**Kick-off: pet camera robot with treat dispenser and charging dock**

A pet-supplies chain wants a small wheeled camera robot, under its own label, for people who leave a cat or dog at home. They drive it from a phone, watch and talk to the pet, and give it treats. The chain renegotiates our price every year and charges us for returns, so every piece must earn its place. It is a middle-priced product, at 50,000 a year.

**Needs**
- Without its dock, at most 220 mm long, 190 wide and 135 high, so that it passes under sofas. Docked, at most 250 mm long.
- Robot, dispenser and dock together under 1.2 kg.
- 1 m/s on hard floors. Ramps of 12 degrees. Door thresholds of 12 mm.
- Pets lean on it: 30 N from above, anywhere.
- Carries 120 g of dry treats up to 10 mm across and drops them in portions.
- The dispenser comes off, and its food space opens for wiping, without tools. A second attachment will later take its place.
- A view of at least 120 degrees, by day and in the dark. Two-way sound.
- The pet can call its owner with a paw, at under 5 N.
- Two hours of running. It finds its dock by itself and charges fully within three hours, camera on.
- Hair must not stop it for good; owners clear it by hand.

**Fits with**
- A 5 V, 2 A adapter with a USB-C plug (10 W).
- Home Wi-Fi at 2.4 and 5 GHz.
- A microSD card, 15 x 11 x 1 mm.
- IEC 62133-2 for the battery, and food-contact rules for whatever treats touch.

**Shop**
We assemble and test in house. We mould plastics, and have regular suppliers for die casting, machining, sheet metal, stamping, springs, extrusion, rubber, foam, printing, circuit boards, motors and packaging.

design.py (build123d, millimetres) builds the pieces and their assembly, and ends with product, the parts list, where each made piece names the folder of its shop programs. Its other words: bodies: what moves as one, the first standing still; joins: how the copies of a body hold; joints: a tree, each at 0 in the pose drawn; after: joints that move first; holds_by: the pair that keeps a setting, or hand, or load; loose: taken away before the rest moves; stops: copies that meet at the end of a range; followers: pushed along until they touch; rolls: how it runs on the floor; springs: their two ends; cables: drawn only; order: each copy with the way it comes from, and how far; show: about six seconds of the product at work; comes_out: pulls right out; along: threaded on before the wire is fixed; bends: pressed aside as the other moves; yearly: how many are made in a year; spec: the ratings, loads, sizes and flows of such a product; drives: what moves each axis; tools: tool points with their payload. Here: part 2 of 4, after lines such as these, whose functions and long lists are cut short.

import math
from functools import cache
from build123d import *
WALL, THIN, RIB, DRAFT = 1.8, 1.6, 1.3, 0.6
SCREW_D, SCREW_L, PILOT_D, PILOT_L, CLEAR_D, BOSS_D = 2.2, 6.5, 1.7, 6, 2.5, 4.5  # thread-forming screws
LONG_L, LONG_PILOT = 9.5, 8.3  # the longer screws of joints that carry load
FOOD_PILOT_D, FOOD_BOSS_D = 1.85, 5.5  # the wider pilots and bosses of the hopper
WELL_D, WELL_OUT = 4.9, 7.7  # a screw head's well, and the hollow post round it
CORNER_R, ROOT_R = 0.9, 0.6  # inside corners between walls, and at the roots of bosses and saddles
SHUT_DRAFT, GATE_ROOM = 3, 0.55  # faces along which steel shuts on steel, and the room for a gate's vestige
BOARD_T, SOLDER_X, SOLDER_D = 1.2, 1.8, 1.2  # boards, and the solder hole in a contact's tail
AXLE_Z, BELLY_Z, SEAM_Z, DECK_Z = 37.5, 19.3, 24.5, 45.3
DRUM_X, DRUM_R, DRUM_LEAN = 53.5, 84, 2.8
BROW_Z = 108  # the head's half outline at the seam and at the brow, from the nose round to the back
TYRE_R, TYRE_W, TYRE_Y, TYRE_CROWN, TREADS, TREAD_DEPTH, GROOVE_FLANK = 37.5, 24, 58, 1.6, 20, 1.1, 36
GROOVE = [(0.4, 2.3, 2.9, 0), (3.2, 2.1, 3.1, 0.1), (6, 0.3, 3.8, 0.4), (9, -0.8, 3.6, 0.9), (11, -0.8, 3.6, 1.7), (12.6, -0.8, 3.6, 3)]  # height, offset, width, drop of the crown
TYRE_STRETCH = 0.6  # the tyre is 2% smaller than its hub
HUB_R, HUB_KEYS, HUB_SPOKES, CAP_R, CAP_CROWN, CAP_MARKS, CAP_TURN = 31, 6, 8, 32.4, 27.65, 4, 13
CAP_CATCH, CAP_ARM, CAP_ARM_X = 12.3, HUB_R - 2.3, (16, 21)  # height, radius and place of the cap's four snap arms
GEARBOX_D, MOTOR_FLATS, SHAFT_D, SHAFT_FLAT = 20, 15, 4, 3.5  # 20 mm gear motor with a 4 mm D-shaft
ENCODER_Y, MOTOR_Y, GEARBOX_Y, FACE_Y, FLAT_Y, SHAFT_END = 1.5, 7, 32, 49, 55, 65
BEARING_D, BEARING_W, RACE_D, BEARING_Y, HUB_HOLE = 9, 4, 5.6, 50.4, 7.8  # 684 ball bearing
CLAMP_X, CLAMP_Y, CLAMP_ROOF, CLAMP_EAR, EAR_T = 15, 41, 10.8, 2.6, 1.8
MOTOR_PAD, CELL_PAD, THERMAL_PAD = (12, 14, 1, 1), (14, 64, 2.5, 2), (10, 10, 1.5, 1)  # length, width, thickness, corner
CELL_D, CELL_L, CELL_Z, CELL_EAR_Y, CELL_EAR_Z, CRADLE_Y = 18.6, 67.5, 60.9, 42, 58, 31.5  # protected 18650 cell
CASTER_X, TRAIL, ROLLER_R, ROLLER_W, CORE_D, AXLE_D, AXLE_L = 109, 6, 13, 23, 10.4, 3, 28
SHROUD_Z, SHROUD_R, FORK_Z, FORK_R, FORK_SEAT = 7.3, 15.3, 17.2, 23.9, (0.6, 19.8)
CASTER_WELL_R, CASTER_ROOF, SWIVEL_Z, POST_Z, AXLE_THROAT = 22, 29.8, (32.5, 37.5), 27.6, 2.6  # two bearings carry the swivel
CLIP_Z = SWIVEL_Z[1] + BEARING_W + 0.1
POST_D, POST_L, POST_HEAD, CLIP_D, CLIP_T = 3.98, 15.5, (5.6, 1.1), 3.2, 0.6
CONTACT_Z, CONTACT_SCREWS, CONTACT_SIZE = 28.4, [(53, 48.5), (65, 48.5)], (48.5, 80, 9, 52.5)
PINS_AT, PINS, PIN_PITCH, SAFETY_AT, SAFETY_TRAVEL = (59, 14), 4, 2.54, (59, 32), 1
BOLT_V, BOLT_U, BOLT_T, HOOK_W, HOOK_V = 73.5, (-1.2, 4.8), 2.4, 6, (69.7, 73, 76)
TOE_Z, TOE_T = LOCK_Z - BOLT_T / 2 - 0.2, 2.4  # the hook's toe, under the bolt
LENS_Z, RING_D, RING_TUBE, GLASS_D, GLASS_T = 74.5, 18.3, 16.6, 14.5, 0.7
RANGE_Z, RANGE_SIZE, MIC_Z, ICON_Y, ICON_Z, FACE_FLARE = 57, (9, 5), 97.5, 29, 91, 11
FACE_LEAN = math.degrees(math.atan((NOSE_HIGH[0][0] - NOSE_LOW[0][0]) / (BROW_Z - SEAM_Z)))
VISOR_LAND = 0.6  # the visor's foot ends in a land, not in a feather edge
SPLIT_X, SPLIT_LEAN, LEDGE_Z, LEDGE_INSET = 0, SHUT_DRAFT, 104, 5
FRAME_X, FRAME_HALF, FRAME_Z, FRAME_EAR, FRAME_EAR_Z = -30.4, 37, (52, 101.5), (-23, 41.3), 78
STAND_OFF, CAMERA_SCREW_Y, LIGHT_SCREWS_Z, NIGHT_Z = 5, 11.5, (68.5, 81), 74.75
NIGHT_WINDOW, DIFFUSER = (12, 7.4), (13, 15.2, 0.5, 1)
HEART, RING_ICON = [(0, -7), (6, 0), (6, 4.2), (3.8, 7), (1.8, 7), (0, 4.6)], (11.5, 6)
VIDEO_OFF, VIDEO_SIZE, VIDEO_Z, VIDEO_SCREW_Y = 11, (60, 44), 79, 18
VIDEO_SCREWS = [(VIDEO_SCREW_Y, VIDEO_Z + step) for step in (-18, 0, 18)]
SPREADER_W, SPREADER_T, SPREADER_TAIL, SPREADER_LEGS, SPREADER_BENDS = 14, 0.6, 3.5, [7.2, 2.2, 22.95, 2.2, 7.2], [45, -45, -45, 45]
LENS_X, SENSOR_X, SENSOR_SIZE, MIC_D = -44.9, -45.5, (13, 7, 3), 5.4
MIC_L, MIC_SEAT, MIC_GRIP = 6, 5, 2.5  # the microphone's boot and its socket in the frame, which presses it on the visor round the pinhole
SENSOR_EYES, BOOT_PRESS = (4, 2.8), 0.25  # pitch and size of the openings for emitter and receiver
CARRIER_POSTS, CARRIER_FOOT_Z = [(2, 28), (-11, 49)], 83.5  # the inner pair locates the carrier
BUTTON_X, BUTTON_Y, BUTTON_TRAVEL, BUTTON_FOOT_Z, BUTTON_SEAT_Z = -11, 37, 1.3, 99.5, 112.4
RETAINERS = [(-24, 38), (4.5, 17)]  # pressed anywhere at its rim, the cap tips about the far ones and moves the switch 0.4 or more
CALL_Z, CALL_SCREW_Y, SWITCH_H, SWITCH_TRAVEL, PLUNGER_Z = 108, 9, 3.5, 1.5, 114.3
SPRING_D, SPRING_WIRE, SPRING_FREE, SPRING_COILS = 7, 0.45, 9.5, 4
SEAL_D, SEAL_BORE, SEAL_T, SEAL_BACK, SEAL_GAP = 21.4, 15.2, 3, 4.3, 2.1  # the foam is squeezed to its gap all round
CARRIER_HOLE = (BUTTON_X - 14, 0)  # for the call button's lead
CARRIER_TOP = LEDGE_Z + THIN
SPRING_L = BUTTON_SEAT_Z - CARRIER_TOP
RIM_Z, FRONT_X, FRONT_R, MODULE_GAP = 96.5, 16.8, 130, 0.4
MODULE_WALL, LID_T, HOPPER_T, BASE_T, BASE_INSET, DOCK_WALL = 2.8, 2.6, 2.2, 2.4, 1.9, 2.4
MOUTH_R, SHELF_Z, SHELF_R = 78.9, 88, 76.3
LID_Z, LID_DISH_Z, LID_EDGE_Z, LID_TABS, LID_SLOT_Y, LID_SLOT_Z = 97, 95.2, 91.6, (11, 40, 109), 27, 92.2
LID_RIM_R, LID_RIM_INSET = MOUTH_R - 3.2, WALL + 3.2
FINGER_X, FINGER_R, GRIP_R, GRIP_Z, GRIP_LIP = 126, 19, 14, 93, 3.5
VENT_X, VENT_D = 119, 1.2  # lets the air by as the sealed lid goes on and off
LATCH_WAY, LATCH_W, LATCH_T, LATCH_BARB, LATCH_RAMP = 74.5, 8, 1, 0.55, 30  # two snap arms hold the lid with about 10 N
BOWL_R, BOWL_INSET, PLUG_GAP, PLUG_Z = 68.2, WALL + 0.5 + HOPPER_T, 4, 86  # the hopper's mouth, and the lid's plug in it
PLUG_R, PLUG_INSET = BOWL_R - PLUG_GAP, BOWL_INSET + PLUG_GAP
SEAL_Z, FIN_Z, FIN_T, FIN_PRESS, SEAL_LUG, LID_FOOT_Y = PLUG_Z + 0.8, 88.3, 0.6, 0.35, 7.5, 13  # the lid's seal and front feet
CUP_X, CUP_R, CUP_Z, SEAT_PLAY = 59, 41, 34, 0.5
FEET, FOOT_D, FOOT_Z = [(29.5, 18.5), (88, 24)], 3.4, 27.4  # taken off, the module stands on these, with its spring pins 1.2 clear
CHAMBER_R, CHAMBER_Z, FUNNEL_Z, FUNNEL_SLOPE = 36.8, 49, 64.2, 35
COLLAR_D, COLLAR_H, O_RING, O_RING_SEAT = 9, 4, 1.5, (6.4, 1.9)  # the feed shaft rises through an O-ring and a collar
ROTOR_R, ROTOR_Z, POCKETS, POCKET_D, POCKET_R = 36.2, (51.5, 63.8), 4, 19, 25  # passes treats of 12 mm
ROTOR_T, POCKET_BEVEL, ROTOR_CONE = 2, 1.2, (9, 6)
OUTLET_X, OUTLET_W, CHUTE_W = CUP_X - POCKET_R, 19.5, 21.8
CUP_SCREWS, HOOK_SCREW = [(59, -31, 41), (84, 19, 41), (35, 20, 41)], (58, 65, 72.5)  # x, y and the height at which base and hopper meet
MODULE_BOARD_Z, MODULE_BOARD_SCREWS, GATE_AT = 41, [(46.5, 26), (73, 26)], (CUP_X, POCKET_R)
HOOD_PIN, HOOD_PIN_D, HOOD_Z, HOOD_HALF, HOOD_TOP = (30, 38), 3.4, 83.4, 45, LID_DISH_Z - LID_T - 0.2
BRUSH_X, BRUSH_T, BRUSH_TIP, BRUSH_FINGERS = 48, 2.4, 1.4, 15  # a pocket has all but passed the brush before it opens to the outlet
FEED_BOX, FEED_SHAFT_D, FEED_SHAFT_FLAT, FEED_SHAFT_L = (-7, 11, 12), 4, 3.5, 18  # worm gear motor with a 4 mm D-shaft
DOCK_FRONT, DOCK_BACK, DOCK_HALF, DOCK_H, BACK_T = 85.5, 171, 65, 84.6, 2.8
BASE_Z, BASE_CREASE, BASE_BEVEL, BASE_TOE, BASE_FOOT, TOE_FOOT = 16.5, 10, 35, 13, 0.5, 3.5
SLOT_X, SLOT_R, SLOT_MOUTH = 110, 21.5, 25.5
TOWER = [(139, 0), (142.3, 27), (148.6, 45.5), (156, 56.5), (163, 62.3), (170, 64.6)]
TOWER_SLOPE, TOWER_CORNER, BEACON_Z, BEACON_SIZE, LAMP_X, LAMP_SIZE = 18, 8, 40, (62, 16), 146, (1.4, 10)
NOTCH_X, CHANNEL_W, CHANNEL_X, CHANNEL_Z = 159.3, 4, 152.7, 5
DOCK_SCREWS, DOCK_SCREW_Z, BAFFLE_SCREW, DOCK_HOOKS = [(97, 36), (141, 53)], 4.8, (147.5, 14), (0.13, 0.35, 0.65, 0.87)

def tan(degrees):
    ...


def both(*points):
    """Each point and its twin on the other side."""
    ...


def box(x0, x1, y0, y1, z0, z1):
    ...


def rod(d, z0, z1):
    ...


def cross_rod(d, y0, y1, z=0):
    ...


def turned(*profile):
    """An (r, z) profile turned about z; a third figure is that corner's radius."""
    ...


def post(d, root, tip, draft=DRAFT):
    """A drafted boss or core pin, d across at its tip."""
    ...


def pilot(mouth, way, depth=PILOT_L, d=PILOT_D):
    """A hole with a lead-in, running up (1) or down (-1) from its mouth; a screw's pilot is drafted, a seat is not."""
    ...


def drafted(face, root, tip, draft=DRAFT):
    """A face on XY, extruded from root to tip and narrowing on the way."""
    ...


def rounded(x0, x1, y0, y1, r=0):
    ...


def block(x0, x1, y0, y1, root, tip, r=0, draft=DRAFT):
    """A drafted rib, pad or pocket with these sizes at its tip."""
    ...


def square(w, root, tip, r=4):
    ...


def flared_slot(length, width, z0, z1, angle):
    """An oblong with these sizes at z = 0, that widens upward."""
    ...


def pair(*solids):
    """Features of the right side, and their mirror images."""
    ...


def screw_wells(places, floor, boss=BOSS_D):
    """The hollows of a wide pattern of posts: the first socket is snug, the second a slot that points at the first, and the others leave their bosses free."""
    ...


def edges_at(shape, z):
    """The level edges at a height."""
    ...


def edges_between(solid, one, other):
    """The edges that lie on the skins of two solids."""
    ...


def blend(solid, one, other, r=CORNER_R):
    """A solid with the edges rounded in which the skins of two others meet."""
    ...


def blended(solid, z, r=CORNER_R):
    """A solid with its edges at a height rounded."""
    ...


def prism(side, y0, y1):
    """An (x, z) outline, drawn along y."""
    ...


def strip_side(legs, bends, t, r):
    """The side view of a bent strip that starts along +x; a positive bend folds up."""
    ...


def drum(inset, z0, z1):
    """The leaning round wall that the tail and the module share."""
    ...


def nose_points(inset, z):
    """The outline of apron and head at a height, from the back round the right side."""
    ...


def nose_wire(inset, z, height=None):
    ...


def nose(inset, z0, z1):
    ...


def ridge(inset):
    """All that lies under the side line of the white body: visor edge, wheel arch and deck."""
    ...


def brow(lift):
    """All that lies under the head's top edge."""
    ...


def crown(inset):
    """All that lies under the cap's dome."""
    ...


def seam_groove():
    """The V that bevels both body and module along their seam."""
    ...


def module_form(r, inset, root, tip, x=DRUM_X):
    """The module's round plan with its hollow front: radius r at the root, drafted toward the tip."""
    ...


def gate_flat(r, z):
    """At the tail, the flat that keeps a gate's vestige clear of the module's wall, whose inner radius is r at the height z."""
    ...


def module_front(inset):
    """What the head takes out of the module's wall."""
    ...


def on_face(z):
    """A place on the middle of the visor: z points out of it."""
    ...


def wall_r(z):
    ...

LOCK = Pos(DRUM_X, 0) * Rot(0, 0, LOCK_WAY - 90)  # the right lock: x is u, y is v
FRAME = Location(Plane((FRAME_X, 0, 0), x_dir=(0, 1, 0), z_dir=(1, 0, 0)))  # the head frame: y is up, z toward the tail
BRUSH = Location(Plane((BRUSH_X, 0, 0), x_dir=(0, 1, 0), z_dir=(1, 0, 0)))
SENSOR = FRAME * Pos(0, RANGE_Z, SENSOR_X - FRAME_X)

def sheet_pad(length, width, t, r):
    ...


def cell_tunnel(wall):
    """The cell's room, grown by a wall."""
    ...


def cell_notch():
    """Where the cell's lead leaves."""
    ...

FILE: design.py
def make_cell_cover():
    """A tunnel over the cell, screwed to both motor clamps."""
    with BuildPart() as part:
        add(cell_tunnel(THIN))
        with BuildSketch():
            SlotCenterToCenter(2 * CELL_EAR_Y, 8, rotation=90)
        extrude(amount=EAR_T)
        add([cell_tunnel(0), cell_notch(), *(Pos(x, y) * rod(CLEAR_D, -1, 3) for x, y in both((0, CELL_EAR_Y)))], mode=Mode.SUBTRACT)
    return part.part


def d_shape(d, flat):
    with BuildSketch() as shape:
        Circle(d / 2)
        split(bisect_by=Plane.YZ.offset(flat - d / 2), keep=Keep.BOTTOM)
    return shape.face()


def at_cap_arms(ring, grow, root, tip):
    """The four pieces of a ring that stand where the cap's snap arms do, in the hub."""
    piece = (ring & block(CAP_ARM_X[0] - grow, CAP_ARM_X[1] + grow, 0, CAP_R, root, tip)).solid()
    return [Rot(0, 0, CAP_TURN - 45) * s for s in pair(piece, piece.mirror(Plane.YZ))]


def cheek_r(z):
    """The leaning inner face of the cheeks beside a catch."""
    return CAP_ARM - 0.75 - (CAP_CATCH + 3 - z) * tan(SHUT_DRAFT)


def catch_windows():
    """The cores that pass through the hub's dish and form the undersides of its four catches."""
    nose = CAP_CATCH + 0.42
    ring = turned((cheek_r(-1) - 0.06, -1), (CAP_ARM + 0.75, -1), (CAP_ARM + 0.6, nose - 0.5), (CAP_ARM + 0.1, nose), (cheek_r(nose) - 0.06, nose))
    return at_cap_arms(ring, 0.3, -1, nose)


def make_wheel_hub():
    """A ribbed dish."""
    inner, rim, nave, end = HUB_R - 1.7, TYRE_W - 1.7, BEARING_Y + BEARING_W - TYRE_Y, SHAFT_END - TYRE_Y
    with BuildPart() as part:
        add(turned((0, nave), (RACE_D / 2, nave), (RACE_D / 2, nave + 0.4), (3.4, nave + 0.8), (3.5, 0.2, CORNER_R), (CAP_R, 0.2), (CAP_R, WALL), (HUB_R + 0.2, WALL, 0.6),
                   (HUB_R, rim - 0.5), (HUB_R - 0.4, rim), (inner + 0.1, rim), (inner - 0.15, WALL, CORNER_R), (4, WALL, CORNER_R), (3.9, end + 2), (0, end + 2)))
        # four catches that the cap snaps behind, each between two cheeks that keep its arm in line
        add(at_cap_arms(turned((cheek_r(1), 1), (HUB_R - 1, 1), (HUB_R - 1, CAP_CATCH + 5), (inner, CAP_CATCH + 5), (cheek_r(CAP_CATCH + 3), CAP_CATCH + 3)), 1.5, 1, CAP_CATCH + 5))
        way = turned((CAP_ARM - 2, CAP_CATCH), (CAP_ARM + 0.1, CAP_CATCH), (CAP_ARM + 0.1, CAP_CATCH + 1.1), (inner + 0.02, CAP_CATCH + 2.4), (inner + 0.08, CAP_CATCH + 6), (CAP_ARM - 2, CAP_CATCH + 6))
        add([*at_cap_arms(way, 0.3, CAP_CATCH + 6, CAP_CATCH), *catch_windows()], mode=Mode.SUBTRACT)
        with PolarLocations(0, HUB_SPOKES, start_angle=CAP_TURN + 180 / HUB_SPOKES):
            add(block(3.5, inner + 0.5, -0.55, 0.55, 1, end + 1))
        with PolarLocations(0, HUB_KEYS, start_angle=7.5):
            add(block(HUB_R - 0.8, HUB_R + 0.9, -0.8, 0.8, 1, rim - 2))
        flat = FLAT_Y + 0.5 - TYRE_Y
        add([drafted(d_shape(SHAFT_D + 0.1, SHAFT_FLAT + 0.1), flat, end, 0), pilot(nave, 1, flat - nave, SHAFT_D + 0.1), rod(2.3, end - 1, end + 3)], mode=Mode.SUBTRACT)
    return part.part


def tread_groove():
    """One S-shaped groove with sloping flanks, from the tyre's middle plane out over its shoulder."""
    sections = []
    for z, across, width, drop in GROOVE:
        floor, flare = TYRE_R - drop - TREAD_DEPTH, tan(GROOVE_FLANK)
        foot, top = width / 2 - TREAD_DEPTH * flare, width / 2 + 1.5 * flare
        sections.append(Wire.make_polygon([(floor + rise, across + y, z) for rise, y in ((0, -foot), (0, foot), (TREAD_DEPTH + 1.5, top), (TREAD_DEPTH + 1.5, -top))]))
    return Solid.make_loft(sections)


def make_tyre():
    half, groove = TYRE_W / 2, tread_groove()
    with BuildPart() as part:
        with BuildSketch(Plane.XZ.rotated((0, 0, 3))) as section:
            with BuildLine():
                ThreePointArc((TYRE_R - TYRE_CROWN, -half), (TYRE_R, 0), (TYRE_R - TYRE_CROWN, half))
                Polyline((TYRE_R - TYRE_CROWN, half), (HUB_R - TYRE_STRETCH, half), (HUB_R - TYRE_STRETCH, -half), (TYRE_R - TYRE_CROWN, -half))
            make_face()
            fillet(section.vertices().group_by(Axis.X)[-1], 2.6)
        revolve(axis=Axis.Z)
        with Locations((0, 0, half), (0, 0, -half)):
            Cylinder(CAP_R + GATE_ROOM, 2 * WALL, mode=Mode.SUBTRACT)
        with PolarLocations(0, HUB_KEYS, start_angle=7.5):  # keyways
            add(box(HUB_R - 1, HUB_R + 1.15, -1, 1, -half, half), mode=Mode.SUBTRACT)
        with PolarLocations(0, TREADS):
            add([groove, Rot(0, 0, 180 / TREADS) * Rot(180, 0, 0) * groove], mode=Mode.SUBTRACT)
    return part.part


def make_wheel_cap():
    edge, skirt, rim = TYRE_W + 0.4, CAP_ARM, TYRE_W - 1.7

    def dome(drop, r=CAP_R):
        ball = (CAP_R ** 2 + (CAP_CROWN - edge) ** 2) / (2 * (CAP_CROWN - edge))
        arc = [(x, 0, CAP_CROWN - drop - ball + math.sqrt(ball ** 2 - x ** 2)) for x in (0, r / 2, r)]
        side = Wire([Edge.make_three_point_arc(*arc), *Wire.make_polygon([arc[2], (r, 0, TYRE_W - 1.7), (0, 0, TYRE_W - 1.7), arc[0]], close=False).edges()])
        return Solid.revolve(Face(side), 360, Axis.Z)

    with BuildPart() as marks:
        with PolarLocations(26.5, CAP_MARKS, start_angle=45):
            add(block(-3.2, 3.2, -0.9, 0.9, CAP_CROWN, TYRE_W, 0.4))
        add(dome(0.25), mode=Mode.SUBTRACT)
    with BuildPart() as part:
        add(dome(0))
        fillet(part.edges().filter_by(GeomType.CIRCLE).filter_by(lambda e: e.is_closed).sort_by(Axis.Z)[-1], 0.7)
        add([dome(THIN, skirt) & post(2 * (skirt - 1.4), TYRE_W - 1.7, CAP_CROWN, 1), *marks.solids()], mode=Mode.SUBTRACT)
        # a pilot ring and four snap arms, whose sloped barbs let the cap be prised off for the wheel screw
        add(turned((skirt - 1.29, rim), (skirt + 0.55, rim), (skirt + 0.5, rim - 1.2), (skirt, rim - 1.7), (skirt - 1.25, rim - 1.7)))
        arm = turned((skirt - 1.25, rim - 1.7), (skirt, rim - 1.7), (skirt, CAP_CATCH + 0.5), (skirt + 0.5, CAP_CATCH), (skirt + 0.5, CAP_CATCH - 0.5), (skirt - 0.2, CAP_CATCH - 2),
                     (skirt - 1.1, CAP_CATCH - 2)) & block(*CAP_ARM_X, 0, CAP_R, rim, CAP_CATCH - 3)
        add(pair(arm.solid(), arm.solid().mirror(Plane.YZ)))
    return part.part


# ================================================================ caster: the origin is on the floor, under the swivel
def ring_at(x, z, r):
    return Wire.make_circle(r, Plane((x, 0, z)))


def make_caster_shroud():
    seat_x, seat_r = FORK_SEAT
    with BuildPart() as room:
        add(Solid.make_loft([ring_at(TRAIL, SHROUD_Z, ROLLER_R + 0.5), ring_at(seat_x, FORK_Z - 1.1, seat_r), ring_at(seat_x, FORK_Z, seat_r + 0.05)], ruled=True))
        add(pair(block(TRAIL - RIB / 2, TRAIL + RIB / 2, AXLE_L / 2 + 0.3, FORK_R, SHROUD_Z, ROLLER_R + AXLE_D / 2)), mode=Mode.SUBTRACT)  # ribs that keep the axle in
    with BuildPart() as part:
        add(Solid.make_loft([ring_at(TRAIL - 0.5, SHROUD_Z, SHROUD_R), ring_at(0, FORK_Z, FORK_R - 0.7)], ruled=True))
        add([room.part, Pos(TRAIL, 0) * block(-AXLE_D / 2 - 0.3, AXLE_D / 2 + 0.3, -AXLE_L / 2 - 0.2, AXLE_L / 2 + 0.2, ROLLER_R, SHROUD_Z)], mode=Mode.SUBTRACT)  # the axle's way out
    return part.part


def axle_seat(y0, y1):
    """A hole that opens downward through a throat: the roller pulls out with its axle, to be cleared of hair."""
    half = AXLE_THROAT / 2
    throat = prism([(-half, ROLLER_R), (half, ROLLER_R), (half, ROLLER_R - 1.3), (half + 0.8, ROLLER_R - 3.4), (-half - 0.8, ROLLER_R - 3.4), (-half, ROLLER_R - 1.3)], y0, y1)
    return Pos(TRAIL, 0) * (cross_rod(AXLE_D + 0.05, y0, y1, ROLLER_R) + throat)


def make_caster_fork():
    """A hood over the roller with two cheeks, a flange for the shroud and a hub for the post."""
    seat_x, seat_r = FORK_SEAT
    gap = ROLLER_W / 2 + 0.3
    with BuildPart() as room:
        with Locations((TRAIL, 0, ROLLER_R)):
            Sphere(ROLLER_R + 0.7)
        add(block(-20, 30, -gap + 0.1, gap - 0.1, 5, 30), mode=Mode.INTERSECT)
    with BuildPart() as part:
        with Locations((TRAIL, 0, ROLLER_R)):
            Sphere(ROLLER_R + 2.3)
        split(bisect_by=Plane.XY.offset(FORK_Z))
        add([rod(2 * FORK_R, FORK_Z, FORK_Z + THIN), post(BEARING_D - 1, FORK_Z + 1, SWIVEL_Z[0] - 0.5), rod(RACE_D, SWIVEL_Z[0] - 1, SWIVEL_Z[0])])
        fillet(edges_at(part.part, FORK_Z + THIN).filter_by(lambda e: e.radius < FORK_R - 1), CORNER_R)
        with BuildSketch(Plane.XY.offset(FORK_Z)):
            with Locations((seat_x, 0)):
                Circle(seat_r - 0.05)
                Circle(seat_r - 1.25, mode=Mode.SUBTRACT)
            split(bisect_by=Plane.YZ.offset(TRAIL + 6), keep=Keep.BOTTOM)
        extrude(amount=-1)
        add(room.part, mode=Mode.SUBTRACT)
        with BuildPart(mode=Mode.PRIVATE) as cheek:
            add([cross_rod(6.2, gap - 1, gap + 3, ROLLER_R), block(-3.1, 3.1, gap - 1, gap + 3, FORK_Z + 1, ROLLER_R, draft=12)])
            add(block(-6, 6, gap + 0.1, gap + 2, FORK_Z + 0.5, SHROUD_Z), mode=Mode.INTERSECT)
        add(pair(Pos(TRAIL, 0) * cheek.solid()))
        add([axle_seat(-20, 20), post(5.9, FORK_Z, POST_Z), pilot(POST_Z, 1, 6, SHAFT_D - 0.08)], mode=Mode.SUBTRACT)
    return part.part


def make_caster_post():
    """A headed pin, knurled where the fork grips it and grooved for an E-clip."""
    r, groove, (head, high) = POST_D / 2, CLIP_Z - POST_Z, POST_HEAD
    with BuildPart() as part:
        add(turned((0, -high), (head / 2 - 0.2, -high), (head / 2, 0.2 - high), (head / 2, 0), (r, 0), (r, groove), (CLIP_D / 2, groove), (CLIP_D / 2, groove + CLIP_T + 0.05),
                   (r, groove + CLIP_T + 0.05), (r, POST_L - 0.3), (r - 0.3, POST_L), (0, POST_L)))
    return part.part


def make_roller_core():
    half, bore = ROLLER_W / 2, AXLE_D / 2 + 0.1
    with BuildPart() as part:
        add(turned((bore + 0.4, -half), (CORE_D / 2 - 1.1, -half), (CORE_D / 2 - 0.9, -2), (CORE_D / 2 - 0.05, -1.5), (CORE_D / 2, 0), (CORE_D / 2 - 0.05, 1.5), (CORE_D / 2 - 0.9, 2),
                   (CORE_D / 2 - 1.1, half), (bore + 0.4, half), (bore + 0.12, half - 0.3), (bore, 0), (bore + 0.12, 0.3 - half)))
    return part.part


def make_roller_tread():
    with BuildPart() as part:
        Sphere(ROLLER_R)
        Box(30, 30, ROLLER_W - 0.4, mode=Mode.INTERSECT)
        add([make_roller_core().solid(), rod(AXLE_D + 2, -15, 15)], mode=Mode.SUBTRACT)
    return part.part


# ================================================================ head
def head_pegs():
    """Where the button carrier's pegs enter the visor's and the rear cover's ledge."""
    ring = nose_points(LEDGE_INSET, LEDGE_Z)
    return both(*((ring[k].X, ring[k].Y) for k in (2, 5)))


def split_plane(shift=0):
    return Plane((SPLIT_X + shift, 0, BROW_Z - 10), x_dir=(0, 1, 0), z_dir=(1, 0, -tan(SPLIT_LEAN)))


@cache
def head_shell():
    """The dark wall of the head, with the ledge that the button carrier clamps."""
    with BuildPart() as part:
        add(nose(0, 45, 120))
        add(brow(0), mode=Mode.INTERSECT)
        add([ridge(0), nose(WALL, 44, LEDGE_Z - THIN), Solid.make_loft([nose_wire(1.75, LEDGE_Z), nose_wire(1.55, LEDGE_Z, 121)], ruled=True)], mode=Mode.SUBTRACT)
        with BuildSketch(Plane.XY.offset(LEDGE_Z + 1)):
            add(Face(nose_wire(LEDGE_INSET, LEDGE_Z, 0)))
            with Locations(*head_pegs()):
                Circle(2.5, mode=Mode.SUBTRACT)
                Circle(1)
        extrude(amount=-4, mode=Mode.SUBTRACT)
    return part.part


def visor_openings():
    """For the lens ring, the range window and the microphone; they flare by more than the face leans."""
    reach, flare, ring, tube = 4, tan(FACE_FLARE), RING_D / 2 + 0.06, RING_TUBE / 2 + 0.06
    return [on_face(LENS_Z) * Rot(0, 0, 90) * turned((0, reach), (ring + (reach + 0.6) * flare, reach), (ring, -0.6), (tube + 1.3 * flare, -0.6), (tube - 1.1 * flare, -3), (0, -3)),
            on_face(RANGE_Z) * flared_slot(*(size + 0.24 for size in RANGE_SIZE), -2.5, reach, FACE_FLARE), on_face(MIC_Z) * Rot(FACE_LEAN, 0, 0) * rod(1.1, -2.5, reach)]


def make_visor():
    with BuildPart() as part:
        add(head_shell())
        split(bisect_by=split_plane(-0.05), keep=Keep.BOTTOM)
        chamfer(edges_between(part.part, nose(0, 40, 120), ridge(0)), VISOR_LAND)
        add(visor_openings(), mode=Mode.SUBTRACT)
    return part.part


def make_rear_cover():
    with BuildPart() as part:
        add(head_shell())
        split(bisect_by=split_plane(0.05), keep=Keep.TOP)
    return part.part


def make_lens_ring():
    with BuildPart() as part:
        add(turned((GLASS_D / 2 + 0.05, 0.5), (RING_D / 2 - 0.4, 0.5), (RING_D / 2, 0.1), (RING_D / 2, -0.6), (RING_TUBE / 2, -0.6), (RING_TUBE / 2, -1.6), (RING_TUBE / 2 - 0.3, -1.9),
                   (6.5, -1.9), (6.5, 0.4 - GLASS_T), (GLASS_D / 2 + 0.05, 0.4 - GLASS_T)))
    return part.part


def make_range_window():
    with BuildPart() as part:
        add(flared_slot(*RANGE_SIZE, -1.7, 0, FACE_FLARE))
        split(bisect_by=Plane((RANGE_SIZE[0] / 2 + 0.12 - GATE_ROOM, 0, 0), z_dir=(-1, 0, tan(DRAFT))))  # the gate's flat
    return part.part


def make_range_boot():
    """A black cap on the range sensor, pressed against its window, that keeps the emitter's light from the receiver."""
    (w, h, _), (pitch, eye) = SENSOR_SIZE, SENSOR_EYES
    with BuildPart() as part:
        add(drafted(rounded(-w / 2 - 0.9, w / 2 + 0.9, -h / 2 - 0.9, h / 2 + 0.9, 1), 0.9, -4, 0))
        split(bisect_by=Plane(SENSOR.inverse() * on_face(RANGE_Z)).offset(BOOT_PRESS - 1.7), keep=Keep.BOTTOM)
        add([box(0.2 - w / 2, w / 2 - 0.2, 0.2 - h / 2, h / 2 - 0.2, 0, 1), *(Pos(x, 0) * rod(eye, -4, 1) for x in (-pitch / 2, pitch / 2))], mode=Mode.SUBTRACT)
    return part.part


def make_icon_diffuser():
    """Milky film behind an icon's opening."""
    return sheet_pad(*DIFFUSER)


def make_lens_seal():
    with BuildPart() as part:
        with BuildSketch():
            Circle(SEAL_D / 2)
            Circle(SEAL_BORE / 2, mode=Mode.SUBTRACT)
        extrude(amount=SEAL_T)
    return part.part


def make_head_frame():
    """The plate behind the visor: x across, y up, z toward the tail. Its openings mask the two icons.."""
    low, high = FRAME_Z
    w, h, deep = SENSOR_SIZE
    nose_z, ear_z = SENSOR_X - FRAME_X + 1, FRAME_EAR[0] - FRAME_X
    bosses = [(s * x, z, top) for s in (-1, 1) for x, z, top in [(CAMERA_SCREW_Y, LENS_Z, STAND_OFF), *((ICON_Y, z, STAND_OFF) for z in LIGHT_SCREWS_Z), *((*p, VIDEO_OFF) for p in VIDEO_SCREWS)]]
    with BuildPart() as collar:
        add(Pos(0, LENS_Z) * post(SEAL_D - 1.6, 0, -16))
        add(FRAME.inverse() * nose(WALL + SEAL_GAP, low, high), mode=Mode.INTERSECT)
    with BuildPart() as part:
        with BuildSketch():
            add(rounded(-FRAME_HALF, FRAME_HALF, low, high, 3))
            add(rounded(-FRAME_EAR[1] - 3, FRAME_EAR[1] + 3, FRAME_EAR_Z, FRAME_EAR_Z + EAR_T))
        extrude(amount=-THIN)
        ears = [block(FRAME_HALF - 1, FRAME_EAR[1] + 2.85, FRAME_EAR_Z + 0.12, FRAME_EAR_Z + EAR_T - 0.12, 0, ear_z + 3.2), block(FRAME_HALF - RIB, FRAME_HALF - 0.1, low + 4, high - 4, 0, 4)]
        add([*ears, *(s.mirror(Plane.YZ) for s in ears), collar.solid(), Pos(0, MIC_Z) * post(MIC_D + 2.2, 0, -MIC_SEAT - MIC_GRIP),
             Pos(0, RANGE_Z) * block(-w / 2 - 1.3, w / 2 + 1.3, -h / 2 - 1.3, h / 2 + 1.3, 0, nose_z, 1), *(Pos(x, z) * post(BOSS_D, 0, top) for x, z, top in bosses)])
        fillet(edges_at(part.part, -THIN).filter_by(lambda e: abs(e.center().X) < SEAL_D / 2 and low + 1 < e.center().Y < LENS_Z + 1), THIN / 2)
        add([Pos(0, LENS_Z) * post(16.4, 1, -17), Pos(0, MIC_Z) * post(MIC_D - 0.25, -MIC_SEAT - MIC_L, -MIC_SEAT), Pos(0, MIC_Z) * rod(2.8, -MIC_SEAT - 1, 1),
             Pos(0, RANGE_Z) * block(-w / 2 - 0.1, w / 2 + 0.1, -h / 2 - 0.1, h / 2 + 0.1, nose_z - 1, nose_z + deep - 1), Pos(0, RANGE_Z) * block(-w / 2 + 1, w / 2 - 1, -h / 2 + 0.8, h / 2 - 0.8, 1, nose_z),
             *(Pos(x, z) * pilot(top, -1, max(top - 1, STAND_OFF + THIN + 0.1)) for x, z, top in bosses),
             *(Pos(x, 0, ear_z) * cross_rod(CLEAR_D, FRAME_EAR_Z - 1, FRAME_EAR_Z + 3) for x in (-FRAME_EAR[1], FRAME_EAR[1]))], mode=Mode.SUBTRACT)
        with BuildSketch():
            with Locations((-ICON_Y, ICON_Z)):
                Polygon(*HEART, *((-x, y) for x, y in HEART[-2:0:-1]), align=None)
            with Locations((ICON_Y, ICON_Z)):
                Circle(RING_ICON[0] / 2)
                Circle(RING_ICON[1] / 2, mode=Mode.SUBTRACT)
                with PolarLocations(sum(RING_ICON) / 4, 3, start_angle=90):
                    Rectangle(4, 1, mode=Mode.SUBTRACT)
            with Locations((-ICON_Y, NIGHT_Z), (ICON_Y, NIGHT_Z)):
                RectangleRounded(*NIGHT_WINDOW, 2)
        extrude(amount=-THIN, mode=Mode.SUBTRACT)
    return part.part


def make_thermal_pad():
    return sheet_pad(*THERMAL_PAD)


def make_heat_spreader():
    """A hat that two of the board's screws press on the processor's thermal pad."""
    side = strip_side(SPREADER_LEGS, SPREADER_BENDS, SPREADER_T, SPREADER_T)
    with BuildPart() as part:
        extrude(Pos(0, -SPREADER_W / 2) * side, SPREADER_W, dir=(0, 1, 0))
        with Locations((SPREADER_TAIL, 0), (side.bounding_box().max.X - SPREADER_TAIL, 0)):
            add(rod(CLEAR_D, -1, 1), mode=Mode.SUBTRACT)
    return part.part

def make_button_carrier():
    """Clamps visor and rear cover down on the body, and guides the cap."""
    with BuildPart() as part:
        extrude(Face(nose_wire(1.9, LEDGE_Z)), THIN, dir=(0, 0, 1))
        split(bisect_by=Plane((nose_points(1.75 + GATE_ROOM, LEDGE_Z)[0].X, 0, LEDGE_Z), z_dir=(-1, 0, -tan(DRAFT))))  # the gate's flat
        add([*(Pos(x, y) * post(BOSS_D, LEDGE_Z, CARRIER_FOOT_Z) for x, y in both(*CARRIER_POSTS)), *(Pos(x, y) * post(1.6, LEDGE_Z, LEDGE_Z - 2.4, 2) for x, y in head_pegs()),
             *(Pos(x, y) * post(7.6, LEDGE_Z, BUTTON_FOOT_Z) for x, y in both((BUTTON_X, BUTTON_Y))),
             *(Pos(x, y) * post(BOSS_D, LEDGE_Z + 0.5, z) for x, y in both((BUTTON_X, CALL_SCREW_Y)) for z in (CALL_Z, CALL_Z - PILOT_L - 1.2))])
        add([*(Pos(x, y) * s for x, y in both(*CARRIER_POSTS) for s in (pilot(CARRIER_FOOT_Z, 1, LONG_PILOT), post(2, CARRIER_TOP, CARRIER_FOOT_Z + LONG_PILOT + 1.5))),
             *(Pos(x, y) * pilot(CARRIER_TOP, -1, CARRIER_TOP - BUTTON_FOOT_Z, BOSS_D + 0.4) for x, y in both((BUTTON_X, BUTTON_Y))),
             *(Pos(x, y) * pilot(CARRIER_TOP, -1, THIN, BOSS_D + 0.6) for x, y in both(*RETAINERS)),
             *(Pos(x, y) * pilot(CALL_Z, -1) for x, y in both((BUTTON_X, CALL_SCREW_Y))), Pos(*CARRIER_HOLE) * block(-3, 3, -6, 6, CARRIER_TOP + 1, LEDGE_Z - 1, 2)], mode=Mode.SUBTRACT)
    return part.part


def make_head_cap():
    """The call button."""
    inside = Solid.make_loft([nose_wire(3, LEDGE_Z, 100), nose_wire(3.6, LEDGE_Z, 125)], ruled=True)
    with BuildPart() as room:
        add(inside)
        add(crown(THIN), mode=Mode.INTERSECT)
        with Locations(*both((BUTTON_X, BUTTON_Y))):
            add([post(BOSS_D + 0.2, 125, BUTTON_SEAT_Z), *(Rot(0, 0, turn) * block(-SPRING_D / 2 - 0.3, SPRING_D / 2 + 0.3, -0.45, 0.45, 125, BUTTON_SEAT_Z) for turn in (0, 90))], mode=Mode.SUBTRACT)
        add(Pos(BUTTON_X, 0) * post(3, 125, PLUNGER_Z), mode=Mode.SUBTRACT)
    with BuildPart() as part:
        add(nose(0.25, 104, 125))
        add(crown(0), mode=Mode.INTERSECT)
        add([brow(BUTTON_TRAVEL) - Solid.make_loft([nose_wire(2.15, LEDGE_Z, 100), nose_wire(1.85, LEDGE_Z, 125)], ruled=True), brow(-0.2), room.solid()], mode=Mode.SUBTRACT)
        with Locations(*both((BUTTON_X, BUTTON_Y))):
            add(post(BOSS_D, BUTTON_SEAT_Z, BUTTON_FOOT_Z))
            add(pilot(BUTTON_FOOT_Z, 1, BUTTON_SEAT_Z - BUTTON_FOOT_Z + 1), mode=Mode.SUBTRACT)
        add([(Pos(x, y) * post(BOSS_D, 125, LEDGE_Z) & crown(THIN / 2)) - (Pos(x, y) * pilot(LEDGE_Z, 1, 12) & crown(THIN + 0.5)) for x, y in both(*RETAINERS)])
        fillet(part.faces().filter_by(lambda f: f.normal_at().Z > 0.9).sort_by(SortBy.AREA)[-1].edges(), 1)
        fillet(edges_between(part.part, inside, crown(THIN)), THIN / 2)
    return part.part


def make_button_spring():
    with BuildPart() as part:
        with BuildSketch():
            Circle(SPRING_D / 2)
            Circle(SPRING_D / 2 - SPRING_WIRE, mode=Mode.SUBTRACT)
        extrude(amount=SPRING_L)
    return part.part


# ================================================================ treat module
def lid_tabs(r0, r1, half, root, tip):
    return [Pos(DRUM_X, 0) * Rot(0, 0, side * angle) * block(r0, r1, -half, half, root, tip) for angle in LID_TABS for side in (-1, 1)]


def on_front(y, inset):
    """A place on the module's hollow front: x points toward the head."""
    return Pos(FRONT_X - FRONT_R, 0) * Rot(0, 0, math.degrees(math.asin(y / FRONT_R))) * Pos(FRONT_R + inset, 0) * Rot(0, 0, 180)


def plug_form(grow, root, tip):
    """The lid's plug, grown all round."""
    return module_form(PLUG_R + grow, PLUG_INSET - grow, root, tip, CUP_X)


def lid_slots(reach=6):
    return [Pos(FRONT_X, y, LID_SLOT_Z) * box(-reach, 0.5, -4.3, 4.3, -0.2, 1.8) for y in (-LID_SLOT_Y, LID_SLOT_Y)]


def make_module_wall():
    with BuildPart() as room:
        add(drum(MODULE_WALL, DECK_Z - 1, SHELF_Z - THIN))
        add(module_front(WALL), mode=Mode.SUBTRACT)
    with BuildPart() as part:
        add(drum(0, DECK_Z, RIM_Z))
        add([module_front(0), ridge(-MODULE_GAP)], mode=Mode.SUBTRACT)
        fillet(part.edges().filter_by(lambda e: e.length > 10 and e.center().X < 10 and abs(e.tangent_at().Z) > 0.9), 1.5)
        add(seam_groove(), mode=Mode.SUBTRACT)
        add([room.solid(), module_form(MOUTH_R + 0.1, WALL, RIM_Z + 1, SHELF_Z), module_form(SHELF_R, WALL + 0.25, SHELF_Z + 0.5, SHELF_Z - 2)], mode=Mode.SUBTRACT)
        chamfer(edges_at(part.part, SHELF_Z).filter_by(GeomType.CIRCLE).filter_by(lambda e: e.radius < SHELF_R + 0.5), 0.5)  # leads the hopper in
        add([drum(BASE_INSET - 0.15, DECK_Z - 1, DECK_Z + BASE_T), *lid_tabs(MOUTH_R - 2, MOUTH_R + 0.35, 6.8, RIM_Z + 1, LID_EDGE_Z - 0.3),  # rebate for the base
             *lid_slots()], mode=Mode.SUBTRACT)
    return part.part


def hopper_form(inset, top):
    """The food chamber: a drum for the rotor under a funnel that rides over the wheel arches."""
    wall, outside = HOPPER_T - inset, inset == 0
    r, z = CHAMBER_R + wall, FUNNEL_Z - wall * tan(45 - FUNNEL_SLOPE / 2)
    chamber, arches = Pos(CUP_X, 0) * post(2 * r, SHELF_Z - 2, CHAMBER_Z + inset), ridge(-MODULE_GAP - 0.2 - inset)
    with BuildPart() as part:
        add([Pos(CUP_X, 0) * turned((0, z), (r, z), (r + 60, z + 60 * tan(FUNNEL_SLOPE)), (r + 60, 110), (0, 110)), chamber])
        if outside:
            fillet(part.edges().filter_by(lambda e: e.is_closed and abs(e.center().Z - z) < 0.5), wall / 2)
        add(module_form(BOWL_R + wall, BOWL_INSET - wall, top, CHAMBER_Z - 1, CUP_X), mode=Mode.INTERSECT)
        hump = (arches & box(-30, 60, -90, 90, FUNNEL_Z - 6, 90)) - chamber
        add(blend(hump, arches, chamber, wall / 2) if outside else hump, mode=Mode.SUBTRACT)
    return part.solid()


def module_screws():
    """Three screws hold the hopper down on the cup; one beside each hook leads its pull into the hopper."""
    return [*CUP_SCREWS, *both(HOOK_SCREW)]


def make_hopper():
    """One closed bowl that is wiped out once hood and rotor are lifted off. Tinted to pass infrared: the pocket gate looks through a thin patch of its floor.."""
    floor, flange, bowl, (seat_d, seat_h) = CHAMBER_Z + HOPPER_T, SHELF_Z + THIN, BOWL_R + HOPPER_T, O_RING_SEAT
    with BuildPart() as room:
        add(hopper_form(HOPPER_T, flange))
        add(Pos(CUP_X, 0) * post(COLLAR_D, CHAMBER_Z, floor + COLLAR_H, 1), mode=Mode.SUBTRACT)
        fillet(edges_at(room.part, floor), CORNER_R)
    with BuildPart() as part:
        add([hopper_form(0, SHELF_Z), module_form(MOUTH_R - 0.25, WALL + 0.35, SHELF_Z, flange), *(Pos(x, y) * post(FOOD_BOSS_D, z + 15, z) for x, y, z in module_screws()),
             Pos(OUTLET_X, 0) * square(OUTLET_W + 2, CHAMBER_Z, CHAMBER_Z - 1.5, 5)])  # a drip lip that enters the chute
        add(Pos(CUP_X, 0) * turned((bowl - 1, SHELF_Z - 2), (bowl - 0.02, SHELF_Z - 2), (bowl, SHELF_Z, CORNER_R), (bowl + 1.5, SHELF_Z), (bowl + 1.5, SHELF_Z + 1), (bowl - 1, SHELF_Z + 1))
            & module_form(MOUTH_R, WALL + 0.6, SHELF_Z + 2, SHELF_Z - 3))
        split(bisect_by=gate_flat(MOUTH_R, SHELF_Z))
        add([room.solid(), *(Pos(x, y) * pilot(z, 1, LONG_PILOT, FOOD_PILOT_D) for x, y, z in module_screws())], mode=Mode.SUBTRACT)
        with Locations(*both(HOOD_PIN)):
            add(post(HOOD_PIN_D, HOOD_Z - 10.5, HOOD_TOP - THIN))
        add([Pos(OUTLET_X, 0) * square(OUTLET_W, CHAMBER_Z - 2, floor), Pos(*GATE_AT) * post(8, CHAMBER_Z - 1, floor - 1),
             Pos(CUP_X, 0) * rod(FEED_SHAFT_D + 0.4, CHAMBER_Z, floor + COLLAR_H), Pos(CUP_X, 0) * pilot(CHAMBER_Z, 1, seat_h, seat_d),
             *(Pos(DRUM_X, 0) * Rot(0, 0, side * LATCH_WAY) * block(SHELF_R - 2.3, DRUM_R, -LATCH_W / 2 - 2, LATCH_W / 2 + 2, flange + 1, SHELF_Z - 1, 1) for side in (-1, 1))], mode=Mode.SUBTRACT)
    return part.part


def hook_window():
    """The core that passes through the base plate and forms the top of the right hook's toe."""
    return LOCK * block(-HOOK_W / 2 - 0.5, HOOK_W / 2 + 0.5, HOOK_V[1], HOOK_V[2] + 0.5, DECK_Z + 3, TOE_Z, draft=SHUT_DRAFT)


def make_module_base():
    """The lower cup with chute, motor cradle, feet and pin guard, and the plate that carries the two lock hooks."""
    floor, (front, back, wide) = CUP_Z + THIN, FEED_BOX
    cup = Pos(CUP_X, 0) * turned((0, CUP_Z), (CUP_R - 1.2, CUP_Z), (CUP_R - 0.15, CUP_Z + 1), (CUP_R, DECK_Z), (CUP_R, DECK_Z + BASE_T), (CUP_R - 0.1, CHAMBER_Z + 2), (0, CHAMBER_Z + 2))
    with BuildPart() as part:
        add(drum(BASE_INSET, DECK_Z, DECK_Z + BASE_T))
        split(bisect_by=gate_flat(wall_r(DECK_Z) - BASE_INSET + 0.1, DECK_Z))
        add(cup)
        for z, r in ((DECK_Z, SEAT_PLAY + 0.1), (DECK_Z + BASE_T, CORNER_R)):
            fillet(edges_at(part.part, z).filter_by(lambda e: e.is_closed), r)
        add([box(-40, DRUM_X - 4, -90, 90, DECK_Z - 2, CHAMBER_Z + 1) - cup,
             Pos(CUP_X, 0) * turned((0, floor), (CUP_R - 2.3, floor), (CUP_R - 1.85, floor + 0.5), (CUP_R - 1.7, CHAMBER_Z + 1.5), (CUP_R - 1.35, CHAMBER_Z + 2), (0, CHAMBER_Z + 2))], mode=Mode.SUBTRACT)
        add(pair(LOCK * block(-HOOK_W / 2, HOOK_W / 2, HOOK_V[0], HOOK_V[2], DECK_Z, TOE_Z - TOE_T)))
        add([Pos(OUTLET_X, 0) * square(CHUTE_W + 2 * RIB, floor, CHAMBER_Z - 0.1, 5.2 + RIB), Pos(CUP_X, 0) * block(front - 1.5, back + 1.5, -wide / 2 - 1.5, wide / 2 + 1.5, floor, CHAMBER_Z - 4, 1),
             *(Pos(x, y) * post(WELL_OUT + FOOD_BOSS_D - BOSS_D, floor if z < DECK_Z else DECK_Z + 1, z + 1) for x, y, z in module_screws()),
             *(Pos(*p) * post(BOSS_D, floor, MODULE_BOARD_Z) for p in MODULE_BOARD_SCREWS),
             *(Pos(x, y) * post(FOOT_D, CUP_Z, FOOT_Z, 1) for x, y in both(*FEET)), Pos(*PINS_AT) * block(-7.1, 7.1, -2.9, 2.9, CUP_Z, CONTACT_Z + BOARD_T + 0.8, 1.5)])
        add([*pair(hook_window()), Pos(OUTLET_X, 0) * square(CHUTE_W, CUP_Z - 1, CHAMBER_Z, 5.2),
             Pos(CUP_X, 0) * block(front - 0.1, back + 0.1, -wide / 2 - 0.1, wide / 2 + 0.1, CHAMBER_Z, CHAMBER_Z - wide), Pos(CUP_X, 0) * block(back - 1, back + 3, -5.2, 5.2, CHAMBER_Z, CHAMBER_Z - wide),
             *screw_wells(module_screws(), CUP_Z, FOOD_BOSS_D), *(Pos(*p) * pilot(MODULE_BOARD_Z, -1) for p in MODULE_BOARD_SCREWS),
             Pos(*PINS_AT) * block(-5.9, 5.9, -1.7, 1.7, floor + 1, CONTACT_Z, 0.5)], mode=Mode.SUBTRACT)
    return part.part


def make_rotor():
    """Each pocket carries one portion from the hopper to the outlet, where it is parked."""
    low, top = (z - CHAMBER_Z - HOPPER_T for z in ROTOR_Z)
    under, (cone_r, cone_h), bore, wall = top - ROTOR_T, ROTOR_CONE, POCKET_D / 2 - 0.1, POCKET_D / 2 + 1.5
    tube = turned((0, low), (wall, low), (wall + 0.11, under, CORNER_R), (wall + 1.5, under), (wall + 1.5, top - 1), (0, top - 1)) & Pos(-POCKET_R, 0) * rod(2 * ROTOR_R - 1, low, top)
    with BuildPart() as part:
        add(turned((0, COLLAR_H), (3.65, COLLAR_H), (3.8, under + 3.5), (cone_r - 4.3, under + 3.5), (cone_r - 0.8, under), (ROTOR_R - 1.5, under, CORNER_R), (ROTOR_R - 1.35, low),
                   (ROTOR_R - 0.13, low), (ROTOR_R, under), (ROTOR_R - 0.03, top), (cone_r, top), (cone_r - cone_h, top + cone_h), (0, top + cone_h)))
        with PolarLocations(POCKET_R, POCKETS):
            add(tube)
            add(turned((0, -1), (bore + 0.22, -1), (bore, top - POCKET_BEVEL), (bore + POCKET_BEVEL, top), (0, top)), mode=Mode.SUBTRACT)
        add([pilot(COLLAR_H, 1, 1.3, FEED_SHAFT_D + 0.24), drafted(d_shape(FEED_SHAFT_D + 0.24, FEED_SHAFT_FLAT + 0.24), COLLAR_H + 1.3, COLLAR_H + 6),
             drafted(d_shape(FEED_SHAFT_D + 0.1, FEED_SHAFT_FLAT + 0.1), COLLAR_H + 6, FEED_SHAFT_L - HOPPER_T + 0.6, 0)], mode=Mode.SUBTRACT)
    return part.part


def make_hood():
    """Covers the outlet, far above any treat, and grips the brush. It drops on two pins, and the lid keeps it down.."""
    ceiling, half, back, grip = HOOD_TOP - THIN, HOOD_HALF + THIN, BRUSH_X + BRUSH_T / 2, BRUSH_T / 2 - 0.2
    plan = block(0, back + THIN, -half, half, HOOD_Z, HOOD_TOP, 2)
    with BuildPart() as walls:
        add(pair(block(0, back + THIN - 2, HOOD_HALF + 0.4, half - 0.1, HOOD_Z, ROTOR_Z[1])))
        add(hopper_form(HOPPER_T + 0.5, SHELF_Z), mode=Mode.INTERSECT)
        add(plug_form(-2.5, HOOD_Z, ROTOR_Z[1]), mode=Mode.INTERSECT)
    with BuildPart() as part:
        add([module_form(PLUG_R - 2.3, BOWL_INSET + 0.5, HOOD_Z, HOOD_Z + THIN, CUP_X), plug_form(-2.3, HOOD_Z, HOOD_TOP)])
        add(plan, mode=Mode.INTERSECT)
        fillet(edges_at(part.part, HOOD_Z + THIN).filter_by(GeomType.CIRCLE).sort_by(SortBy.RADIUS)[-1], CORNER_R)
        add([blended((plug_form(-2.3 - THIN, HOOD_Z, ceiling) & block(0, BRUSH_X - grip - 0.2 - RIB, -HOOD_HALF + 0.1, HOOD_HALF - 0.1, HOOD_Z, ceiling, 1)).solid(), ceiling),
             blended(block(BRUSH_X - grip, BRUSH_X + grip, -HOOD_HALF + 0.1, HOOD_HALF - 0.1, HOOD_Z, ceiling), ceiling, THIN / 2)], mode=Mode.SUBTRACT)
        add(walls.solids())
        with Locations(*both(HOOD_PIN)):
            add(post(HOOD_PIN_D + 2.9, ceiling, HOOD_Z - 3))
            add(post(HOOD_PIN_D + 0.2, HOOD_Z - 3, ceiling), mode=Mode.SUBTRACT)
    return part.part


def make_brush():
    """A comb of tapered fingers across the hopper: it wipes the pockets level, and yields to a treat that stands out of one. x across, y up.."""
    half, tip_z, top, pitch = HOOD_HALF + 0.1, ROTOR_Z[1] + 0.4, HOOD_TOP - THIN, 2 * HOOD_HALF / BRUSH_FINGERS
    side = [(-BRUSH_TIP / 2, tip_z), (BRUSH_TIP / 2, tip_z), (BRUSH_T / 2, HOOD_Z), (BRUSH_T / 2, top - 1), (0.3, top), (-0.3, top), (-BRUSH_T / 2, top - 1), (-BRUSH_T / 2, HOOD_Z)]

    def funnel_z(y):
        return FUNNEL_Z + (math.hypot(CUP_X - BRUSH_X + BRUSH_T / 2, y) - CHAMBER_R) * tan(FUNNEL_SLOPE) + 0.6

    with BuildPart() as part:
        with BuildSketch():
            edge = [(CHAMBER_R - 4, tip_z), (half, funnel_z(half)), (half, top - 1.2), (half - 2, top + 1)]
            Polygon(*edge, *((-x, y) for x, y in edge[::-1]), align=None)
            with Locations((0, tip_z)), GridLocations(pitch, 0, BRUSH_FINGERS - 1, 1):
                SlotOverall(2 * (HOOD_Z - tip_z), 1, rotation=90, mode=Mode.SUBTRACT)
        extrude(amount=BRUSH_T, both=True)
        add(BRUSH.inverse() * Pos(BRUSH_X, 0) * prism(side, -half - 1, half + 1), mode=Mode.INTERSECT)
    return part.part


def seal_lugs(reach, root, tip, grow=0):
    """Where the lid's plug has a groove for the seal: at the rear, left, front and right."""
    faces = [PLUG_R, PLUG_R, CUP_X - FRONT_X - PLUG_INSET, PLUG_R]
    return [Pos(CUP_X, 0) * Rot(0, 0, -90 * k) * block(r - 4, reach, -SEAL_LUG - grow, SEAL_LUG + grow, root, tip) for k, r in enumerate(faces)]


def finger_hollows(grow):
    """The grip's seat, the finger recess, and its pit inside the plug; grown by a wall, they are the lid's underside."""
    rim = module_form(LID_RIM_R + grow * 1.15, LID_RIM_INSET, LID_Z + 1, SHELF_Z)
    pit = Pos(FINGER_X, 0) * post(2 * (GRIP_R + GRIP_LIP + grow), LID_Z + 1, PLUG_Z + THIN - grow, 1)
    return [Pos(FINGER_X, 0) * post(2 * (FINGER_R + grow), LID_Z + 1, GRIP_Z - grow * 0.75, 1) & rim, pit & rim & box(0, 150, -50, 50, LID_EDGE_Z - 0.2 - grow, LID_Z + 1),
            pit & plug_form(grow - THIN - 0.05, LID_Z + 1, PLUG_Z - 1)]


def latch_x():
    return DRUM_X + (SHELF_R - LATCH_T / 2) * math.cos(math.radians(LATCH_WAY))


def latch_room():
    """Outside the right snap arm, up to the lid's top: a notch in the skirt."""
    way = Location(Plane((latch_x(), 0, 0), x_dir=(-1, 0, 0), z_dir=(0, 1, 0)))
    return way * block(-LATCH_W / 2 - 0.6, LATCH_W / 2 + 0.6, PLUG_Z - 4, LID_Z - LID_T + 0.2, DRUM_R + 20, PLUG_R + 4) - Pos(DRUM_X, 0) * rod(2 * (SHELF_R - 0.2), 0, LID_Z)


def lid_latch():
    """The right snap arm, whose ramped barb catches under the wall's shelf."""
    r, tip, catch = SHELF_R - 0.2, SHELF_R + LATCH_BARB, SHELF_Z - THIN - 0.05
    crest = catch - LATCH_BARB / tan(LATCH_RAMP)
    side = [(r - LATCH_T - 0.1, LID_DISH_Z), (r, LID_DISH_Z), (r, catch + 0.2 / tan(LATCH_RAMP)), (tip, crest), (tip, crest - 0.3), (r, crest - 1.8), (r - LATCH_T + 0.05, crest - 1.8)]
    return (Pos(DRUM_X, 0) * turned(*side) & Pos(latch_x(), 0) * block(-LATCH_W / 2, LATCH_W / 2, 0, DRUM_R, LID_DISH_Z, PLUG_Z - 4)).solid()


def make_lid():
    flange, under = SHELF_Z + THIN, LID_DISH_Z - LID_T
    plug, pan = plug_form(0.1, LID_DISH_Z - 0.5, PLUG_Z), finger_hollows(THIN)
    with BuildPart() as dish:
        add(Pos(DRUM_X, 0) * turned((0, LID_DISH_Z), (LID_RIM_R - 3, LID_DISH_Z), (LID_RIM_R, LID_Z), (0, LID_Z)))
        add(Pos(FRONT_X - FRONT_R, 0) * Rot(0, 0, 180) * turned((0, LID_DISH_Z), (FRONT_R + LID_RIM_INSET + 3, LID_DISH_Z), (FRONT_R + LID_RIM_INSET, LID_Z), (0, LID_Z)), mode=Mode.SUBTRACT)
    with BuildPart() as room:
        add(plug_form(-1.6, PLUG_Z, under))
        add(pan, mode=Mode.SUBTRACT)
    with BuildPart() as trough:
        add(module_form(MOUTH_R - 1.8, WALL + 1.7, LID_EDGE_Z, LID_Z - LID_T))
        add([Pos(0, 0, -LID_T) * dish.solid(), plug, *pan], mode=Mode.SUBTRACT)
    with BuildPart() as lugs:
        add(seal_lugs(DRUM_R, under + 0.5, PLUG_Z))
        add(plug_form(0.9, under + 0.5, PLUG_Z), mode=Mode.INTERSECT)
        add(box(0, 150, -90, 90, SEAL_Z, flange), mode=Mode.SUBTRACT)
    with BuildPart() as part:
        add(module_form(MOUTH_R - 0.2, WALL + 0.3, LID_EDGE_Z, LID_Z))
        fillet(part.edges().group_by(Axis.Z)[-1], 0.6)
        add([plug, pan[1] & box(0, 150, -50, 50, PLUG_Z, LID_EDGE_Z), *lid_tabs(MOUTH_R - 1.4, MOUTH_R + 0.15, 5.5, LID_EDGE_Z, LID_DISH_Z)])
        barb = prism([(-1, 0), (0.1, 0), (1.15, 0.7), (1.15, 1.1), (0.1, 1.65), (-1, 1.65)], -4, 4)  # ramped on top, so that the lid tilts out of the slots
        add([on_front(y, WALL + 0.4) * Pos(0, 0, LID_SLOT_Z) * barb for y in (-LID_SLOT_Y, LID_SLOT_Y)])
        add([*trough.solids(), *pair(latch_room())], mode=Mode.SUBTRACT)
        # feet that stand on the hopper's flange, all of them behind the barbs; lugs that keep the seal on; snap arms
        add([*lid_tabs(PLUG_R - 3, MOUTH_R - 0.6, 0.5, LID_DISH_Z - 0.5, flange), *lugs.solids(), *pair(lid_latch()),
             *(on_front(y, WALL + 0.7) * block(WALL - PLUG_INSET, 0, -0.5, 0.5, LID_DISH_Z - 0.5, flange) for y in (-LID_FOOT_Y, LID_FOOT_Y))])
        add([dish.solid(), *finger_hollows(0), room.solid(), Pos(VENT_X, 0) * post(VENT_D, PLUG_Z + THIN + 1, PLUG_Z - 1, 2)], mode=Mode.SUBTRACT)
        split(bisect_by=gate_flat(MOUTH_R + 0.05, LID_EDGE_Z))  # a flat of 0.3 on the rim
    return part.part


def make_lid_grip():
    """The crescent lip over the finger recess, under which a fingertip hooks."""
    top = LID_DISH_Z - 0.4
    with BuildPart() as part:
        add(Pos(FINGER_X, 0) * turned((GRIP_R, GRIP_Z), (FINGER_R - 0.05, GRIP_Z), (FINGER_R - 0.1, top), (GRIP_R + 0.8, top), (GRIP_R + 0.03, top - 0.7)))
        add(module_form(LID_RIM_R - 0.2, LID_RIM_INSET, GRIP_Z, LID_Z), mode=Mode.INTERSECT)
    return part.part


def make_lid_seal():
    """A silicone ring on the lid's plug."""
    with BuildPart() as part:
        add([plug_form(1.2, SHELF_Z + THIN, SEAL_Z), plug_form(PLUG_GAP + FIN_PRESS, FIN_Z, FIN_Z - FIN_T)])
        add(plug_form(-0.15, SHELF_Z + THIN, PLUG_Z), mode=Mode.SUBTRACT)
    return part.part


# ================================================================ dock
def dock_plan(inset, back, toe=0):
    """The forked base from above, with its toes set back by this much."""
    front, half = DOCK_FRONT + inset + toe, DOCK_HALF - inset
    with BuildSketch() as plan:
        add(rounded(front, back, -half, half))
        with Locations((SLOT_X, 0)):
            Circle(SLOT_R + inset, mode=Mode.SUBTRACT)
        flare = math.degrees(math.atan((SLOT_MOUTH - SLOT_R) / (SLOT_X - DOCK_FRONT)))
        touch = Vector(SLOT_X, 0) + Vector(0, SLOT_R + inset).rotate(Axis.Z, -flare)
        mouth = touch + Vector(-40, 0).rotate(Axis.Z, -flare)
        Polygon(touch, mouth, (mouth.X, -mouth.Y), (touch.X, -touch.Y), align=None, mode=Mode.SUBTRACT)
        fillet(plan.vertices().group_by(Axis.X)[0], 10 - inset)
    return plan.face()


def tower_wire(inset, z):
    """The curved front from above, closed inside the back plate."""
    points = [(x, -y) for x, y in TOWER[:0:-1]] + TOWER
    curve = Edge.make_spline(points, parameters=list(range(len(points))))
    moved = [Vector(*p, z) + curve.tangent_at(Vector(p)).rotate(Axis.Z, -90) * inset for p in points]
    return Wire([Edge.make_spline(moved, parameters=list(range(len(points)))), Edge.make_line(moved[-1], moved[0])])


def tower(inset, z0):
    """The dark front as one solid, with its sloping top."""
    with BuildPart() as part:
        add(Solid.make_loft([tower_wire(inset + (z - BASE_Z) * tan(DRAFT), z) for z in (z0, DOCK_H + 2)], ruled=True))
        split(bisect_by=Plane((DOCK_BACK - BACK_T, 0, DOCK_H - 0.6 - inset), z_dir=(-tan(TOWER_SLOPE), 0, 1)), keep=Keep.BOTTOM)
    return part.solid()


def back_profile(inset, x0, x1):
    """The back plate's outline, with its round top corners, drawn along x."""
    half = DOCK_HALF - inset
    lean = DOCK_H * tan(DRAFT)
    with BuildPart() as part:
        with BuildSketch(Plane.YZ.offset(x0)) as end:
            Polygon((-half, BASE_FOOT), (half, BASE_FOOT), (half - lean, DOCK_H - inset), (-half + lean, DOCK_H - inset), align=None)
            fillet(end.vertices().group_by(Axis.Y)[-1], TOWER_CORNER - inset)
        extrude(amount=x1 - x0)
    return part.solid()


def back_plate(play=0):
    lean = (DOCK_H - BASE_Z) * tan(DRAFT)
    return block(DOCK_BACK - BACK_T - 0.3 + lean - play, DOCK_BACK - 0.2 - lean + 5 * play, -80, 80, BASE_FOOT, DOCK_H + 1)


def dock_base(inset):
    """The white base as one solid: upright to its crease, bevelled above and down the fronts of its toes, and sloping toward them."""
    knee, crease, toe = TOE_FOOT + inset / 3, BASE_CREASE - inset / 3, (BASE_CREASE - TOE_FOOT) * tan(BASE_BEVEL)
    plans = [Pos(0, 0, z) * dock_plan(inset + (z - BASE_FOOT + inset) * tan(DRAFT), DOCK_BACK + 20, back) for z, back in ((BASE_FOOT - inset, 0), (knee, 0), (crease, toe))]
    with BuildPart() as part:
        add(Solid.make_loft([plan.outer_wire() for plan in plans], ruled=True))
        add(drafted(Pos(0, 0, -crease) * plans[-1], crease, BASE_Z - inset, BASE_BEVEL))
        split(bisect_by=Plane((DOCK_FRONT, 0, BASE_TOE - inset), z_dir=(BASE_TOE - BASE_Z, 0, TOWER[0][0] - 1 - DOCK_FRONT)), keep=Keep.BOTTOM)
        split(bisect_by=Plane((DOCK_BACK - 1.5 - inset, 0, 0), z_dir=(1, 0, tan(1))), keep=Keep.BOTTOM)
    return part.solid()


def dock_hooks():
    """Places on the front's outer face, at its foot: x points out of it."""
    curve = tower_wire(0, BASE_Z).edges().sort_by(SortBy.LENGTH)[-1]
    return [Location(Plane(curve @ t, x_dir=(curve % t).rotate(Axis.Z, 90), z_dir=(0, 0, 1))) for t in DOCK_HOOKS]


def cable_notch(reach=70):
    """Where the USB lead leaves, at either side."""
    with BuildPart() as part:
        add([cross_rod(CHANNEL_W, -reach, reach, CHANNEL_Z - CHANNEL_W / 2), block(-CHANNEL_W / 2, CHANNEL_W / 2, -reach, reach, -1, CHANNEL_Z - CHANNEL_W / 2, draft=2)])
    return Pos(NOTCH_X, 0) * part.solid()
